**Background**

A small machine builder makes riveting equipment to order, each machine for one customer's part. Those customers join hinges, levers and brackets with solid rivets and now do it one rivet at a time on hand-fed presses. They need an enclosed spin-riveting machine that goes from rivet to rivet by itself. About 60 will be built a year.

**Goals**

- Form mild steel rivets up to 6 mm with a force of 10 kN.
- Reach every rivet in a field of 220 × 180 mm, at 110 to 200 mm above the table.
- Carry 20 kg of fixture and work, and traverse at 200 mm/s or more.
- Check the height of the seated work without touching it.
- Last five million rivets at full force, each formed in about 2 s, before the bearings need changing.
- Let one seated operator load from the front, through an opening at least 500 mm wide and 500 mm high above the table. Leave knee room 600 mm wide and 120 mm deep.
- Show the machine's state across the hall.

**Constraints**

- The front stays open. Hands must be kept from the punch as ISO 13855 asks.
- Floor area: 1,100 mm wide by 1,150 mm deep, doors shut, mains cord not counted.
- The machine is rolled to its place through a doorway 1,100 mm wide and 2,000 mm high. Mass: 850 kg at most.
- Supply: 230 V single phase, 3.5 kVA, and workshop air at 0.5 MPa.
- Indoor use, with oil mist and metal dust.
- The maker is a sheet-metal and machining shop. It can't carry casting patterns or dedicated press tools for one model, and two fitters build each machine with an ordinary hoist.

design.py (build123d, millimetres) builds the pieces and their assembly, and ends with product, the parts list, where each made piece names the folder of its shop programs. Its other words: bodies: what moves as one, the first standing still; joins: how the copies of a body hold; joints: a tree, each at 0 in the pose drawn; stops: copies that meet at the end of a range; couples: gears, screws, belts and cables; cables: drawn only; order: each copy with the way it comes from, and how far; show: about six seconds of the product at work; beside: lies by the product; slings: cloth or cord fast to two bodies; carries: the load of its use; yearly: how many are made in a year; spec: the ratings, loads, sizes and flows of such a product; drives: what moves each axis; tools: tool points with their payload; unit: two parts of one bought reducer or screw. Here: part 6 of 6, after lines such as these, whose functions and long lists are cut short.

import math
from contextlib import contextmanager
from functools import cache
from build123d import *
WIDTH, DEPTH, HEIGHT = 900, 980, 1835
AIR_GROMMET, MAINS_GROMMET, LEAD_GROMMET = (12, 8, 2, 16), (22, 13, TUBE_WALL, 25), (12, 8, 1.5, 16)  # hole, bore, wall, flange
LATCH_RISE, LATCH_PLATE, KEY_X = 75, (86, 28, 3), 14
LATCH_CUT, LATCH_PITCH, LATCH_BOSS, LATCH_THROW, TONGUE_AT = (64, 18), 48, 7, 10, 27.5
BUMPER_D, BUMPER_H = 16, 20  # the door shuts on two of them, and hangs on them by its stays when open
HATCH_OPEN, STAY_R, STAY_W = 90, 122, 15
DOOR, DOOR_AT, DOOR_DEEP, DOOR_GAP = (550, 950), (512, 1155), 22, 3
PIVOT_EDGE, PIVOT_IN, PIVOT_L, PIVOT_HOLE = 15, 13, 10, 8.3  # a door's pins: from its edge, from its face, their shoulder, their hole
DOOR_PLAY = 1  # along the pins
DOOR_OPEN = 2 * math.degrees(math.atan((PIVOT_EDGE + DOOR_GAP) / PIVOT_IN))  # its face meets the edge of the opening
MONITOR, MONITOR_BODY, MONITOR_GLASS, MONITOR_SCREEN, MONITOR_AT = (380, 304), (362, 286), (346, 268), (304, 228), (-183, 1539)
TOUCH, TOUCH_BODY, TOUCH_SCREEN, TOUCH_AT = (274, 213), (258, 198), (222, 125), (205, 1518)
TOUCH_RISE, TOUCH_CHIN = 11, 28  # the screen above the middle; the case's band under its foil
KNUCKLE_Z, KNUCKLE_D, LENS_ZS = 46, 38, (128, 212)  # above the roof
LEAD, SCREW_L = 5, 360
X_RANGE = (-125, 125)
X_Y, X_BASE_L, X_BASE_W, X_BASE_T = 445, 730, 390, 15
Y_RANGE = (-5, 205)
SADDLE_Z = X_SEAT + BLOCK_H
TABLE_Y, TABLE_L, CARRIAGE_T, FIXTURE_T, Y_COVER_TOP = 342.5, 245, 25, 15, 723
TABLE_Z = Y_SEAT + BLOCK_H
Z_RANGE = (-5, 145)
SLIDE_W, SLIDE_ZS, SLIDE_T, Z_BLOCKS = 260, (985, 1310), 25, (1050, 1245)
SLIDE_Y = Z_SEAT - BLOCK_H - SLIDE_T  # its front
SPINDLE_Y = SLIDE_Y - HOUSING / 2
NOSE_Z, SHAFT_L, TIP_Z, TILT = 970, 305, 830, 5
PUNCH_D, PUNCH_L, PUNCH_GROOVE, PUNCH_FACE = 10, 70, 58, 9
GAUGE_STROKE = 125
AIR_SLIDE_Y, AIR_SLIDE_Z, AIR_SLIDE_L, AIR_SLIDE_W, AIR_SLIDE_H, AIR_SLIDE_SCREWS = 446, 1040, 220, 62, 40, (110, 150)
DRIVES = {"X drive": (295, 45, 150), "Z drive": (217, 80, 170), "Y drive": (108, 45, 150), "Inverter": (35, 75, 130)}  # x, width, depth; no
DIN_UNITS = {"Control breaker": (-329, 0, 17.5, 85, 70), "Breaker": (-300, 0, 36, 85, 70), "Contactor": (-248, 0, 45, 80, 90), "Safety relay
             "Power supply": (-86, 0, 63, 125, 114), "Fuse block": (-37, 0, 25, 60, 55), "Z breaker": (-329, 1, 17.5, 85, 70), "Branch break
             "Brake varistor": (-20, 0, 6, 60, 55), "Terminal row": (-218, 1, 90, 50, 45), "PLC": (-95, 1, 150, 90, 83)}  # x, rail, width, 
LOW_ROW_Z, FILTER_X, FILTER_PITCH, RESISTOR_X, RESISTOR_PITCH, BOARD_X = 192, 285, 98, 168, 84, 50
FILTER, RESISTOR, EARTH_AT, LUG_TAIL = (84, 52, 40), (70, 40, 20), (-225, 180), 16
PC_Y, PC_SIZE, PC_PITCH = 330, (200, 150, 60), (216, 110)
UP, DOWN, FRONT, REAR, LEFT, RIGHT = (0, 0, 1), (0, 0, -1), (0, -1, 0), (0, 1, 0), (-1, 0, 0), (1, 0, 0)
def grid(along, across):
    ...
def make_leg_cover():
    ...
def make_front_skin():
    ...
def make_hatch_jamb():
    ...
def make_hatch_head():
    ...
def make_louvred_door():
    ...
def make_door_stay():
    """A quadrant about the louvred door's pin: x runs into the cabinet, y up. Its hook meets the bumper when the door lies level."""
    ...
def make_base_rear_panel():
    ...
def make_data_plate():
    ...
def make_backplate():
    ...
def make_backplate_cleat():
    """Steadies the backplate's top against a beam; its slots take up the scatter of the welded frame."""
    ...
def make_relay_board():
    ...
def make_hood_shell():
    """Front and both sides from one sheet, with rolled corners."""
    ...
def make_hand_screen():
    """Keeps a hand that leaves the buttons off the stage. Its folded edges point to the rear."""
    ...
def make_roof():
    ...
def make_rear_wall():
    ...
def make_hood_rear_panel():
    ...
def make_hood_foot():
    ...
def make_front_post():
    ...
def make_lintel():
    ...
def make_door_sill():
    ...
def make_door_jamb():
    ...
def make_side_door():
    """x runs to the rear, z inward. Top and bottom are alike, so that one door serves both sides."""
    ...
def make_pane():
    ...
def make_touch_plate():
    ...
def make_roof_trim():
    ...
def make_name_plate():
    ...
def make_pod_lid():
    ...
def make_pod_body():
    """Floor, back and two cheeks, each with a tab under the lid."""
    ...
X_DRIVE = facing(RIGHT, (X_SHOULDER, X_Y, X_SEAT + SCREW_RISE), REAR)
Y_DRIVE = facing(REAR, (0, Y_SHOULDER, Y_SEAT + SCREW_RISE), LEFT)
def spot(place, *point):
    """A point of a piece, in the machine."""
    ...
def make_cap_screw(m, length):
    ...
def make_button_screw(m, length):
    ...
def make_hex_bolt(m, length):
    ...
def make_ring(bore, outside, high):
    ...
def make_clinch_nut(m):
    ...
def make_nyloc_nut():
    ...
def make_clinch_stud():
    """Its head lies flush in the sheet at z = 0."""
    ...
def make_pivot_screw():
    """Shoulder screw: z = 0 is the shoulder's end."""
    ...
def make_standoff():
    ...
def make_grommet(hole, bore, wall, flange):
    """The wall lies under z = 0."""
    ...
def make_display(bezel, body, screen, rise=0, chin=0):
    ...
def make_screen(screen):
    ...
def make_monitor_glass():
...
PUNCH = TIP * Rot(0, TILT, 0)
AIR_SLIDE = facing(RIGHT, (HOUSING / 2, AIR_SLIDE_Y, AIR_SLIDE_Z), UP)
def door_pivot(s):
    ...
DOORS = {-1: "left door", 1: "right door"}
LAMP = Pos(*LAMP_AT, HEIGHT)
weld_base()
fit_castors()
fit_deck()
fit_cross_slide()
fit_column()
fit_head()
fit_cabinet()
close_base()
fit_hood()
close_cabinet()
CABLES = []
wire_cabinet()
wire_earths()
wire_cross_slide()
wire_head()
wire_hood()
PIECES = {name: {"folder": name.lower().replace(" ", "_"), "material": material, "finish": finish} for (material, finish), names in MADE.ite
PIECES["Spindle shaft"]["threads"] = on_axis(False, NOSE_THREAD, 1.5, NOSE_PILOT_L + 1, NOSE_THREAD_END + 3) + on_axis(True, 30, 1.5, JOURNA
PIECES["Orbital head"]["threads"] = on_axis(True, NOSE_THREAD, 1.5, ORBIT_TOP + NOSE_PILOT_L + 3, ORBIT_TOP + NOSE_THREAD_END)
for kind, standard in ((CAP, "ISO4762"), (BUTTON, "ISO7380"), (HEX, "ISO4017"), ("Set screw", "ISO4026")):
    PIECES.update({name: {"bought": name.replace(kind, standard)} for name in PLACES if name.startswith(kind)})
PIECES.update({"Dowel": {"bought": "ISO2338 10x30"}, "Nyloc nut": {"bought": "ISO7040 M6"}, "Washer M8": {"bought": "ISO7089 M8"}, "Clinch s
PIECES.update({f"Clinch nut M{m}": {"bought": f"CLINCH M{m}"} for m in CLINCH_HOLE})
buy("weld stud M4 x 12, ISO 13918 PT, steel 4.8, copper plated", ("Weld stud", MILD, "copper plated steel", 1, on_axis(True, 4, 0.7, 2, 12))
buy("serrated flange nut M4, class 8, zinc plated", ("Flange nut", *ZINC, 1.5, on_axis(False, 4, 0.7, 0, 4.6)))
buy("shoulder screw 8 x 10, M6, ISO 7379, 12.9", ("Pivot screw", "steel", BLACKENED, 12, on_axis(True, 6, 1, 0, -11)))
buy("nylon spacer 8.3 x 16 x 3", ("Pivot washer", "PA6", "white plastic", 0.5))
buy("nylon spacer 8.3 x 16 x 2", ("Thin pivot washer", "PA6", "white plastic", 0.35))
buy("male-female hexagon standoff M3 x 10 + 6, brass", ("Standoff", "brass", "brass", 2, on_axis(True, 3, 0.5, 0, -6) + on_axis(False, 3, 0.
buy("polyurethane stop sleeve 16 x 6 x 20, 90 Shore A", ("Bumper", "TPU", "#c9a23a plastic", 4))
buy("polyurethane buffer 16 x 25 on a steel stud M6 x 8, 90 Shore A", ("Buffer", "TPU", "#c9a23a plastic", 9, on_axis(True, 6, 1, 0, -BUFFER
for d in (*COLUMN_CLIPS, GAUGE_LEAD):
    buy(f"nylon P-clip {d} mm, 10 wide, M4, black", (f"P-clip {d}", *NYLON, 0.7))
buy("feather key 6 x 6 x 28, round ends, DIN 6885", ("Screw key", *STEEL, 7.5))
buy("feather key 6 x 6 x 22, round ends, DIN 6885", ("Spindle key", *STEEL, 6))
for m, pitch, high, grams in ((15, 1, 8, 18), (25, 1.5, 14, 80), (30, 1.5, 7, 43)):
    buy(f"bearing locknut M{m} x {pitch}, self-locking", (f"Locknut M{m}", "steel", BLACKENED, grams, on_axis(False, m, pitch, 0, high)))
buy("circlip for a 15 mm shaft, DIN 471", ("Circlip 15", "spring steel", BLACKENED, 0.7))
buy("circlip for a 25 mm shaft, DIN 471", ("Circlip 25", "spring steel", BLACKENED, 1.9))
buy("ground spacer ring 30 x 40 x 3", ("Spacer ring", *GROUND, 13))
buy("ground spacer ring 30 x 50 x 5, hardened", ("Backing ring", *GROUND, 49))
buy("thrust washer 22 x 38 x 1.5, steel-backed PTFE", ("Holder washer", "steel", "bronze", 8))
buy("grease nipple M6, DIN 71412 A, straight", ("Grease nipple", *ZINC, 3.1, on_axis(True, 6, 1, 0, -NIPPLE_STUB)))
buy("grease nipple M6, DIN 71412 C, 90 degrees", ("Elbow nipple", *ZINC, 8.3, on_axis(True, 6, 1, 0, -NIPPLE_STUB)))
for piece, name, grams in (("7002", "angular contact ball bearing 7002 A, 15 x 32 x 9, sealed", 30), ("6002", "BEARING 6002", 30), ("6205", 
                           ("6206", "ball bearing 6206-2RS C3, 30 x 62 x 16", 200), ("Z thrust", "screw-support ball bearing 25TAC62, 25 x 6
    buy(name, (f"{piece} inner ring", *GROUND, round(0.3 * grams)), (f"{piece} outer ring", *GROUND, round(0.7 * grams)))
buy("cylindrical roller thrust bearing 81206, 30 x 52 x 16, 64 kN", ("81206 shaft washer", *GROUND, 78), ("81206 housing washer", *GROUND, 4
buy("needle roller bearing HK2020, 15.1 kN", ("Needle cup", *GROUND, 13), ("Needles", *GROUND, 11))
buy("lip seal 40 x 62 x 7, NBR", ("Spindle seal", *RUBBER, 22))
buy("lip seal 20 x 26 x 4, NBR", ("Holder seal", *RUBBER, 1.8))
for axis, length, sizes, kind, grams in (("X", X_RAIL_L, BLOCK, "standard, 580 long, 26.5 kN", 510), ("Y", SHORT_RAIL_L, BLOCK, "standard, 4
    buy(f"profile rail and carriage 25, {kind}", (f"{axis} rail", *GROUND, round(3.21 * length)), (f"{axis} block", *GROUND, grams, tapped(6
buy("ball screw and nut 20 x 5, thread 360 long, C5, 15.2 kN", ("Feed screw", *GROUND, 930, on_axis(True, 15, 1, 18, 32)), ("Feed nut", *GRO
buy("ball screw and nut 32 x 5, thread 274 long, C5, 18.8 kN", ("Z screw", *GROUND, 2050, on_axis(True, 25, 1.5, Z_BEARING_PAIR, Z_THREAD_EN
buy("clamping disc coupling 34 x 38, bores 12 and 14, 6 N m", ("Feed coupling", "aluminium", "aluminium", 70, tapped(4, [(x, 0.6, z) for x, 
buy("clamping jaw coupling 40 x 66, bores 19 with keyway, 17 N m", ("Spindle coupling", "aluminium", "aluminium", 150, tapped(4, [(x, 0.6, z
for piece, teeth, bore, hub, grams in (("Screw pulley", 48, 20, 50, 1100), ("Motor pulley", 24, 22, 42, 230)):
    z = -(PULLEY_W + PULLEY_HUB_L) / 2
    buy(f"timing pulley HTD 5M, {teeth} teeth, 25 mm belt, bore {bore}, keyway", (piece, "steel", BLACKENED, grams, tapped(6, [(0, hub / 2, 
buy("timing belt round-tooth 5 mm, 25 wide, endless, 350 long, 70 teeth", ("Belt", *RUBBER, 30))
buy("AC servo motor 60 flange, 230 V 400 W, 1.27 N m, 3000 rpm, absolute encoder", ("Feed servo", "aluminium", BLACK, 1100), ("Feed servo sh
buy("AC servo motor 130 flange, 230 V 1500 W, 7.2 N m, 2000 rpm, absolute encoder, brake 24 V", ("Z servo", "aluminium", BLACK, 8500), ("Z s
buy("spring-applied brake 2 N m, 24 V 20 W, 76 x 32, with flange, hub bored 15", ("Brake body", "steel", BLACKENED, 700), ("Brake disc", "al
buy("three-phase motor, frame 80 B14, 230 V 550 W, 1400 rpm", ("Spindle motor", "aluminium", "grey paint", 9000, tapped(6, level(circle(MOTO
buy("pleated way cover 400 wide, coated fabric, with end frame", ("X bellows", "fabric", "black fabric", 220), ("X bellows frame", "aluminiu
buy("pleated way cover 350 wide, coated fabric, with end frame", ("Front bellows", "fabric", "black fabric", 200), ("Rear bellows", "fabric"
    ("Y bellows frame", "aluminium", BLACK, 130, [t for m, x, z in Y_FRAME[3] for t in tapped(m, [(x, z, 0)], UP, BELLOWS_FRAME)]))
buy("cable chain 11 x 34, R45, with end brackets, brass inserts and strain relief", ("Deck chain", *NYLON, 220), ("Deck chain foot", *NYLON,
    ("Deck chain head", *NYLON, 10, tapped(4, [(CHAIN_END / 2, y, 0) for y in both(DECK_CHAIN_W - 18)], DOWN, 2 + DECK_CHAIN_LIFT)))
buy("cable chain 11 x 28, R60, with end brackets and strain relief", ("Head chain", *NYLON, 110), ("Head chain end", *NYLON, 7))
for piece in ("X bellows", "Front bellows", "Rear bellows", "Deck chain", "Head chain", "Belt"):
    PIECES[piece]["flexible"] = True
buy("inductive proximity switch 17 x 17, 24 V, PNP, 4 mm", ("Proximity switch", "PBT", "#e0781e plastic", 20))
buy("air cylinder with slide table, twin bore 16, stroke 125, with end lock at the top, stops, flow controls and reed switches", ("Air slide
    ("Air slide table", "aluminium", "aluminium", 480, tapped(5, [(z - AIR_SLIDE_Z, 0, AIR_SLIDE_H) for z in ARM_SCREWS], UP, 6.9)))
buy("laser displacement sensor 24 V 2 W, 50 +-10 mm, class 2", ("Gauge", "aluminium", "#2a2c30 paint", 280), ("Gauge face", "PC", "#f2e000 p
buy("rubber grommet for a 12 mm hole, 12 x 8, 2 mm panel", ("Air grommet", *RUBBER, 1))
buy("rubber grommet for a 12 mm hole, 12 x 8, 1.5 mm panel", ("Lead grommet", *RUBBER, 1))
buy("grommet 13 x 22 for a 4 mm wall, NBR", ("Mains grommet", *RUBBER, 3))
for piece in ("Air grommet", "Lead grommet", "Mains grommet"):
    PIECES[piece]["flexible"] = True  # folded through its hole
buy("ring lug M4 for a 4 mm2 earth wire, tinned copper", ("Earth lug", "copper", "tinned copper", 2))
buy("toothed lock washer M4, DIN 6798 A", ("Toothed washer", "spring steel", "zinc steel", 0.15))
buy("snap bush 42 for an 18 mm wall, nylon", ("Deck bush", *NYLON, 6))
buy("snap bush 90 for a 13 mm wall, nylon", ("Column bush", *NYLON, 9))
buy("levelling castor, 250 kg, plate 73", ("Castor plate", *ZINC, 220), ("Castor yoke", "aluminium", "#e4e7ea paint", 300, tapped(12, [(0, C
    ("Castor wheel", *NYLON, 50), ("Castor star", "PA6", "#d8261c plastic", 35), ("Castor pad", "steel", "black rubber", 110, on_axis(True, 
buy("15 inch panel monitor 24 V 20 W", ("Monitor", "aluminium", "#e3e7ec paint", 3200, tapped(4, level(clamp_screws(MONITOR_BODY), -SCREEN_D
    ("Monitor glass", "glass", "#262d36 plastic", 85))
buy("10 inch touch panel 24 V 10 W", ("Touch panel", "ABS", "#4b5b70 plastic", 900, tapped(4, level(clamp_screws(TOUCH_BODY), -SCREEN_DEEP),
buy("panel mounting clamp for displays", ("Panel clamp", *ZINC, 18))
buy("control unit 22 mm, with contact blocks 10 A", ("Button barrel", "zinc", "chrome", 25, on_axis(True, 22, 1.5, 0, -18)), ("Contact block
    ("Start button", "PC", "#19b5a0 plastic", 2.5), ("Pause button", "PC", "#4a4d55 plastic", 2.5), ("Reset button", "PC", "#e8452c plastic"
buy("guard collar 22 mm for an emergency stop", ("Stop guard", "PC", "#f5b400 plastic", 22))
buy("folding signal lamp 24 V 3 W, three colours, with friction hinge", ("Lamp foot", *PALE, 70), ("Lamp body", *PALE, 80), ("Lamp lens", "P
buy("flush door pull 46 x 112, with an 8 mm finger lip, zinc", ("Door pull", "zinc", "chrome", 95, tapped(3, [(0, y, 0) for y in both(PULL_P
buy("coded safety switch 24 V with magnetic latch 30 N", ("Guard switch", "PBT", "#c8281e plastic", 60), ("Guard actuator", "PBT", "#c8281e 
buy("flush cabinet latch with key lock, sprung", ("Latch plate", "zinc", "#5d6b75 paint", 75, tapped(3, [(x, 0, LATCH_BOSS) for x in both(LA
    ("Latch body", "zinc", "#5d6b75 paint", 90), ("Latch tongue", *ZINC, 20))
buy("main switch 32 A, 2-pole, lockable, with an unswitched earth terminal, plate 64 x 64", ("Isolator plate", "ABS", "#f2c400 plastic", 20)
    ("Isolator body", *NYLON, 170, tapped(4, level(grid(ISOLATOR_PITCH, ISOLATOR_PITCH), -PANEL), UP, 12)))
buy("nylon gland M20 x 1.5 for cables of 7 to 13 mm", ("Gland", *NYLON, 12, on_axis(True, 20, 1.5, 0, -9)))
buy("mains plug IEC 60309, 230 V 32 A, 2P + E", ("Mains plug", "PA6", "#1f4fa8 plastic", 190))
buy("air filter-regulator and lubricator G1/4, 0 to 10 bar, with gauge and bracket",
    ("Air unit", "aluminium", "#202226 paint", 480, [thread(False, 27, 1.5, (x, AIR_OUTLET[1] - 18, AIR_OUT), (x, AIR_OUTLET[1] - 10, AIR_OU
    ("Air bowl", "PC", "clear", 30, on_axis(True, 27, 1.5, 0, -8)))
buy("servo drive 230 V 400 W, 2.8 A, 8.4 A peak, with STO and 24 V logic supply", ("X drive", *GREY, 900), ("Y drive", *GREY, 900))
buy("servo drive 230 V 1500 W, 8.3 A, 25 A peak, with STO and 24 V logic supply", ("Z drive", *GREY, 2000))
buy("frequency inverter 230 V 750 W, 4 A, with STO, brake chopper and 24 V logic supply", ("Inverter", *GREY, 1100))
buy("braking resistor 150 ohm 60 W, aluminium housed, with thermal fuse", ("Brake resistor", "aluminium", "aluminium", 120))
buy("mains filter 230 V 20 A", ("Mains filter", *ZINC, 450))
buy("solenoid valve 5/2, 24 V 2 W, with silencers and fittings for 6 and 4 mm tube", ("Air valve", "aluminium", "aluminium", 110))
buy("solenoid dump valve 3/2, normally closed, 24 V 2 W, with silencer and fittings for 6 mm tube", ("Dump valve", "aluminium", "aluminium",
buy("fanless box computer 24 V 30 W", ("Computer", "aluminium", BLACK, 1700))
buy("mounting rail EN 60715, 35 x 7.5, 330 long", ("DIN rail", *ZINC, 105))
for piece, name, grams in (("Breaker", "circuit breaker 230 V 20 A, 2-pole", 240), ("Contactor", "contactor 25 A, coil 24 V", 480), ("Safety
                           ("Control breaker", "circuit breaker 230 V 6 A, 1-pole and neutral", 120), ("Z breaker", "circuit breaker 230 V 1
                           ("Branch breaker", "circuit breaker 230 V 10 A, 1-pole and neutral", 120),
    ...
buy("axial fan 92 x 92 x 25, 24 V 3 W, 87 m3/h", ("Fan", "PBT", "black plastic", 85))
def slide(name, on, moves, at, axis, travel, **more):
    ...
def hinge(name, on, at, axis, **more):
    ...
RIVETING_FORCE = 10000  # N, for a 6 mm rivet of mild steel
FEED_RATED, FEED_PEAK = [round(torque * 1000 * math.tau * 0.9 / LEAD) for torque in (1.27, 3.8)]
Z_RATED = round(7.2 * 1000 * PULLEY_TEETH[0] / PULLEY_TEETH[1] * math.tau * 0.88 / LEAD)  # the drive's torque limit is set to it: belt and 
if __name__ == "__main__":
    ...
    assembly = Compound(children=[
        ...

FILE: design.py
        *[place * make_grommet(*AIR_GROMMET) for place in PLACES["Air grommet"]],  # Air grommet
        *[place * make_air_unit() for place in PLACES["Air unit"]],  # Air unit
        *[place * make_air_bowl() for place in PLACES["Air bowl"]],  # Air bowl
        *[place * make_button_screw(4, 6) for place in PLACES["Button screw M4x6"]],  # Button screw M4x6
        *[place * make_flanged_unit(*PC_SIZE, tuple(grid(*PC_PITCH)), 4) for place in PLACES["Computer"]],  # Computer
        *[place * make_backplate() for place in PLACES["Backplate"]],  # Backplate
        *[place * make_clinch_nut(3) for place in PLACES["Clinch nut M3"]],  # Clinch nut M3
        *[place * make_drive(*DRIVES["X drive"][1:]) for place in PLACES["X drive"]],  # X drive
        *[place * make_drive(*DRIVES["Z drive"][1:]) for place in PLACES["Z drive"]],  # Z drive
        *[place * make_drive(*DRIVES["Y drive"][1:]) for place in PLACES["Y drive"]],  # Y drive
        *[place * make_drive(*DRIVES["Inverter"][1:]) for place in PLACES["Inverter"]],  # Inverter
        *[place * make_flanged_unit(*FILTER, ((-FILTER_PITCH / 2, 0), (FILTER_PITCH / 2, 0)), 4) for place in PLACES["Mains filter"]],  # Mains filter
        *[place * make_flanged_unit(*RESISTOR, ((-RESISTOR_PITCH / 2, 0), (RESISTOR_PITCH / 2, 0)), 4) for place in PLACES["Brake resistor"]],  # Brake resistor
        *[place * make_din_rail() for place in PLACES["DIN rail"]],  # DIN rail
        *[place * make_button_screw(3, 6) for place in PLACES["Button screw M3x6"]],  # Button screw M3x6
        *[place * make_ring(4.3, 8, 0.6) for place in PLACES["Toothed washer"]],  # Toothed washer
        *[place * make_standoff() for place in PLACES["Standoff"]],  # Standoff
        *[place * make_relay_board() for place in PLACES["Relay board"]],  # Relay board
        *[place * make_din_unit(*DIN_UNITS["PLC"][2:]) for place in PLACES["PLC"]],  # PLC
        *[place * make_din_unit(*DIN_UNITS["Terminal row"][2:]) for place in PLACES["Terminal row"]],  # Terminal row
        *[place * make_din_unit(*DIN_UNITS["Brake varistor"][2:]) for place in PLACES["Brake varistor"]],  # Brake varistor
        *[place * make_din_unit(*DIN_UNITS["Fuse block"][2:]) for place in PLACES["Fuse block"]],  # Fuse block
        *[place * make_din_unit(*DIN_UNITS["Power supply"][2:]) for place in PLACES["Power supply"]],  # Power supply
        *[place * make_din_unit(*DIN_UNITS["Safety relay"][2:]) for place in PLACES["Safety relay"]],  # Safety relay
        *[place * make_din_unit(*DIN_UNITS["Contactor"][2:]) for place in PLACES["Contactor"]],  # Contactor
        *[place * make_din_unit(*DIN_UNITS["Breaker"][2:]) for place in PLACES["Breaker"]],  # Breaker
        *[place * make_din_unit(*DIN_UNITS["Control breaker"][2:]) for place in PLACES["Control breaker"]],  # Control breaker
        *[place * make_din_unit(*DIN_UNITS["Z breaker"][2:]) for place in PLACES["Z breaker"]],  # Z breaker
        *[place * make_din_unit(*DIN_UNITS["Branch breaker"][2:]) for place in PLACES["Branch breaker"]],  # Branch breaker
        *[place * make_backplate_cleat() for place in PLACES["Backplate cleat"]],  # Backplate cleat
        *[place * make_cap_screw(4, 10) for place in PLACES["Cap screw M4x10"]],  # Cap screw M4x10
        *[place * make_front_skin() for place in PLACES["Front skin"]],  # Front skin
        *[place * make_hatch_jamb() for place in PLACES["Hatch jamb"]],  # Hatch jamb
        *[place * make_hatch_head() for place in PLACES["Hatch head"]],  # Hatch head
        *[place * make_louvred_door() for place in PLACES["Louvred door"]],  # Louvred door
        *[place * make_door_stay() for place in PLACES["Door stay"]],  # Door stay
        *[place * make_latch_plate() for place in PLACES["Latch plate"]],  # Latch plate
        *[place * make_latch_body() for place in PLACES["Latch body"]],  # Latch body
        *[place * make_latch_tongue() for place in PLACES["Latch tongue"]],  # Latch tongue
        *[place * make_ring(PIVOT_HOLE, 16, DOOR_GAP) for place in PLACES["Pivot washer"]],  # Pivot washer
        *[place * make_pivot_screw() for place in PLACES["Pivot screw"]],  # Pivot screw
        *[place * make_nyloc_nut() for place in PLACES["Nyloc nut"]],  # Nyloc nut
        *[place * make_ring(PIVOT_HOLE, 16, DOOR_GAP - DOOR_PLAY) for place in PLACES["Thin pivot washer"]],  # Thin pivot washer
        *[place * make_ring(6, BUMPER_D, BUMPER_H) for place in PLACES["Bumper"]],  # Bumper
        *[place * make_cap_screw(6, 30) for place in PLACES["Cap screw M6x30"]],  # Cap screw M6x30
        *[place * make_leg_cover() for place in PLACES["Leg cover"]],  # Leg cover
        *[place * make_data_plate() for place in PLACES["Data plate"]],  # Data plate
        *[place * make_hood_shell() for place in PLACES["Hood shell"]],  # Hood shell
        *[place * make_front_post() for place in PLACES["Front post"]],  # Front post
        *[place * make_lintel() for place in PLACES["Lintel"]],  # Lintel
        *[place * make_hood_foot() for place in PLACES["Hood foot"]],  # Hood foot
        *[place * make_door_sill() for place in PLACES["Door sill"]],  # Door sill
        *[place * make_door_jamb() for place in PLACES["Door jamb"]],  # Door jamb
        *[place * make_rear_wall() for place in PLACES["Rear wall"]],  # Rear wall
        *[place * make_roof() for place in PLACES["Roof"]],  # Roof
        *[place * make_grommet(*LEAD_GROMMET) for place in PLACES["Lead grommet"]],  # Lead grommet
        *[place * make_lamp_foot() for place in PLACES["Lamp foot"]],  # Lamp foot
        *[place * make_lamp_body() for place in PLACES["Lamp body"]],  # Lamp body
        *[place * make_lamp_lens() for place in PLACES["Lamp lens"]],  # Lamp lens
        *[place * make_display(MONITOR, MONITOR_BODY, MONITOR_GLASS) for place in PLACES["Monitor"]],  # Monitor
        *[place * make_screen(MONITOR_SCREEN) for place in PLACES["Monitor screen"]],  # Monitor screen
        *[place * make_monitor_glass() for place in PLACES["Monitor glass"]],  # Monitor glass
        *[place * make_panel_clamp() for place in PLACES["Panel clamp"]],  # Panel clamp
        *[place * make_touch_plate() for place in PLACES["Touch plate"]],  # Touch plate
        *[place * make_display(TOUCH, TOUCH_BODY, TOUCH_SCREEN, TOUCH_RISE, TOUCH_CHIN) for place in PLACES["Touch panel"]],  # Touch panel
        *[place * make_screen(TOUCH_SCREEN) for place in PLACES["Touch panel screen"]],  # Touch panel screen
        *[place * make_button_barrel() for place in PLACES["Button barrel"]],  # Button barrel
        *[place * make_selector_knob() for place in PLACES["Selector knob"]],  # Selector knob
        *[place * make_contact_block() for place in PLACES["Contact block"]],  # Contact block
        *[place * make_button_cap() for place in PLACES["Reset button"]],  # Reset button
        *[place * make_stop_guard() for place in PLACES["Stop guard"]],  # Stop guard
        *[place * make_stop_head() for place in PLACES["Stop head"]],  # Stop head
        *[place * make_roof_trim() for place in PLACES["Roof trim"]],  # Roof trim
        *[place * make_name_plate() for place in PLACES["Name plate"]],  # Name plate
        *[place * make_hand_screen() for place in PLACES["Hand screen"]],  # Hand screen
        *[place * make_hex_bolt(6, 12) for place in PLACES["Hex bolt M6x12"]],  # Hex bolt M6x12
        *[place * make_guard_switch() for place in PLACES["Guard switch"]],  # Guard switch
        *[place * make_side_door() for place in PLACES["Side door"]],  # Side door
        *[place * make_pane() for place in PLACES["Pane"]],  # Pane
        *[place * make_door_pull() for place in PLACES["Door pull"]],  # Door pull
        *[place * make_button_screw(3, 5) for place in PLACES["Button screw M3x5"]],  # Button screw M3x5
        *[place * make_guard_actuator() for place in PLACES["Guard actuator"]],  # Guard actuator
        *[place * make_button_screw(3, 8) for place in PLACES["Button screw M3x8"]],  # Button screw M3x8
        *[place * make_hood_rear_panel() for place in PLACES["Hood rear panel"]],  # Hood rear panel
        *[place * make_clinch_stud() for place in PLACES["Clinch stud"]],  # Clinch stud
        *[place * make_pod_body() for place in PLACES["Pod body"]],  # Pod body
        *[place * make_button_screw(5, 10) for place in PLACES["Button screw M5x10"]],  # Button screw M5x10
        *[place * make_pod_lid() for place in PLACES["Pod lid"]],  # Pod lid
        *[place * make_button_cap() for place in PLACES["Start button"]],  # Start button
        *[place * make_button_cap() for place in PLACES["Pause button"]],  # Pause button
        *[place * make_mains_plug() for place in PLACES["Mains plug"]],  # Mains plug
        *[place * make_base_rear_panel() for place in PLACES["Base rear panel"]],  # Base rear panel
    ])

product = {
    "name": "Enclosed XY servo spin-riveting machine",
    "yearly": 60,
    "pieces": PIECES,
    "bodies": BODIES,
    "joins": JOINS,
    "joints": [
        slide("x", "frame", "saddle", (0, X_Y, SADDLE_Z), RIGHT, X_RANGE),
        slide("y", "saddle", "table", (0, TABLE_Y, TABLE_Z), REAR, Y_RANGE),
        slide("z", "frame", "head", (0, SLIDE_Y + SLIDE_T, sum(Z_BLOCKS) / 2), UP, Z_RANGE),
        hinge("spindle", "head", spot(SPINDLE, 0, 0, 0), DOWN),
        hinge("punch", "spindle", spot(PUNCH, 0, 0, PUNCH_L), along(PUNCH, DOWN)),
        slide("gauge", "head", "gauge", spot(AIR_SLIDE, 0, 0, AIR_SLIDE_H - 10), UP, (0, GAUGE_STROKE)),
        hinge("x screw", "frame", spot(X_DRIVE, 0, 0, 0), RIGHT),
        hinge("y screw", "saddle", spot(Y_DRIVE, 0, 0, 0), REAR),
        hinge("z screw", "frame", spot(Z_SCREW, 0, 0, 0), UP),
        hinge("z motor", "frame", spot(Z_MOTOR, 0, 0, 0), UP),
        *[hinge(body, "frame", door_pivot(s), (0, 0, s), range=[0, DOOR_OPEN]) for s, body in DOORS.items()],
        slide("latch", "hatch", "latch tongue", spot(HATCH_PLACE, 0, LATCH_RISE, TONGUE_AT), DOWN, (0, LATCH_THROW), holds_by=["Latch body-1", "Latch tongue-1"]),
        hinge("hatch", "frame", HATCH_PIVOT, RIGHT, range=[0, HATCH_OPEN], after={"latch": LATCH_THROW}, holds_by=["Latch tongue-1", "Hatch head-1"]),
        hinge("lamp", "frame", spot(LAMP, 0, 0, KNUCKLE_Z), LEFT, range=[0, 90], holds_by=["Lamp foot-1", "Lamp body-1"]),
    ],
    "stops": [{"joint": joint, "at": at, "between": [met, f"Buffer-{k}"]} for joint, at, met, k in (
        ("x", X_RANGE[0], "Nut housing-1", 1), ("x", X_RANGE[1], "Nut housing-1", 2), ("y", Y_RANGE[0], "Nut housing-2", 3), ("y", Y_RANGE[1], "Nut housing-2", 4),
        ("z", Z_RANGE[0], "Z floating block-1", 5), ("z", Z_RANGE[1], "Z support-1", 7))]
    + [{"joint": "hatch", "at": HATCH_OPEN, "between": ["Door stay-1", "Bumper-1"]}],
    "couples": [
        *[{"follows": f"{axis} screw", "drive": axis, "ratio": -360 / LEAD, "between": pair, "unit": True}
          for axis, pair in (("x", ["Feed screw-1", "Feed nut-1"]), ("y", ["Feed screw-2", "Feed nut-2"]), ("z", ["Z screw-1", "Z nut-1"]))],
        {"follows": "z motor", "drive": "z screw", "between": ["Motor pulley-1", "Screw pulley-1"], "belt": "Belt-1"},
    ],
    "slings": [["X bellows-1", "frame", "saddle"], ["X bellows-2", "frame", "saddle"], ["Front bellows-1", "saddle", "table"], ["Rear bellows-1", "saddle", "table"],
               ["Deck chain-1", "frame", "saddle"], ["Head chain-1", "frame", "head"]],
    "drives": [
        {"joint": "x", "by": ["Feed servo-1", "Feed servo shaft-1"], "rated": FEED_RATED, "peak": FEED_PEAK, "speed": 250},
        {"joint": "y", "by": ["Feed servo-2", "Feed servo shaft-2"], "rated": FEED_RATED, "peak": FEED_PEAK, "speed": 250},
        {"joint": "z", "by": ["Z servo-1", "Z servo shaft-1"], "rated": Z_RATED, "peak": Z_RATED, "speed": 80, "brake": True},
        {"joint": "spindle", "by": ["Spindle motor-1", "Spindle motor shaft-1"], "rated": 3.7, "peak": 8, "speed": 1000 * 6},
        {"joint": "gauge", "by": ["Air slide body-1", "Air slide table-1"], "rated": 150, "peak": 200, "speed": 200},  # at 5 bar: lifting, lowering
    ],
    # The punch carries nothing; it presses with the riveting force. Nest and anvil are made for the customer's part, and stand 100 to 215 high with it.
    "tools": [{"on": "Punch-1", "at": [0, SPINDLE_Y, TIP_Z], "payload_kg": 0}, {"on": "Fixture plate-1", "at": [0, TABLE_Y, TABLE_Z + CARRIAGE_T + FIXTURE_T], "payload_kg": 20}],
    # Supply 230 V, single phase, 3.5 kVA: 32 A plug, isolator, 20 A breaker, filter; then
    #   power rail 230 V through two contactors in series, and a breaker for each branch: Z drive (16 A; 8.3 A, 25 A peak), X drive and Y drive (10 A; 2.8 A, 8.4 A peak), inverter (10 A; 4 A);
    #   control rail 24 V 10 A from the power supply (6 A breaker), through four fuses: PLC with its touch panel, gauge and switches; safety relay and the four drives' logic; relay board and fan; computer and monitor.
    # X and Y motors and encoders: their drives, by an orange and a green cable; those of Y, made for chains, through the deck chain at 8 diameters.
    # Z motor and encoder: the Z drive, up the column. Z brakes, in the motor and on the screw, 24 V 0.8 A each, side by side: relay K1 of the board, in series with a contact of the safety relay; the varistor lies across the coils, behind both contacts.
    # Spindle motor: the inverter, by the orange cable through the head chain; it is set to 1,000 rpm, and brakes into the resistor.
    # Gauge cylinder: regulator, dump valve, air valve, two 4 mm tubes. The air valve's coil: K2, in series with a contact of the safety relay; without current it lifts the gauge, and the end lock keeps it up.
    # Nine proximity switches, the cylinder's reed switches, the gauge, selectors and pause buttons: PLC inputs, a lead each. Lamp: K3 to K5. Fan: the terminal row.
    # Both start buttons: the safety relay's two-hand inputs. The front is open, so axes and spindle run only while both are held. Letting go opens the first group of outputs: at once the air valve's coil
    #   and the quick-stop input of all four drives, 0.15 s later their STO inputs, in two channels, and the brakes. Mains, logic and bus stay on.
    # Emergency stop, reset and both guard switches: the safety relay, in two channels. They do the same, and open the second group too: both contactors and the dump valve.
    # Earth: from the cord's third core over the isolator's unswitched earth terminal to the terminal row; from there to screws and studs on backplate, frame, column and hood,
    #   and by straps to front skin, doors and rear panels; the motors by their cables.
    "cables": CABLES,
    "order": STEPS[0],
    "show": [
        {"move": {"x": 54, "y": 50}, "seconds": 0.7},
        {"move": {"gauge": GAUGE_STROKE, "z": 120}, "seconds": 0.8},
        {"move": {"x": -100, "y": 180, "spindle": 360}, "seconds": 0.9},
        {"move": {"z": 0, "spindle": 1440, "punch": -1080}, "seconds": 0.9},
        {"move": {"z": 80, "spindle": 1800}, "seconds": 0.5},
        {"move": {"x": 100, "y": 80, "spindle": 2160}, "seconds": 0.8},
        {"move": {"z": 0, "spindle": 3240, "punch": -2160}, "seconds": 0.8},
        {"move": {"z": 140, "x": 0, "y": 0}, "seconds": 1},
    ],
    "beside": ["Mains plug-1"],
    "carries": [{"on": ["Fixture plate-1"], "newtons": 200}],
    "spec": {"size": [WIDTH, DEPTH, HEIGHT + LENS_ZS[1]], "grams": 650000,
             "volts": 230, "watts": 3500,
             "loads": [{"on": "Fixture plate-1", "newtons": RIVETING_FORCE, "way": list(DOWN)}, {"on": "Punch-1", "newtons": RIVETING_FORCE, "way": list(UP), "at": [0, SPINDLE_Y, TIP_Z]}]},
}
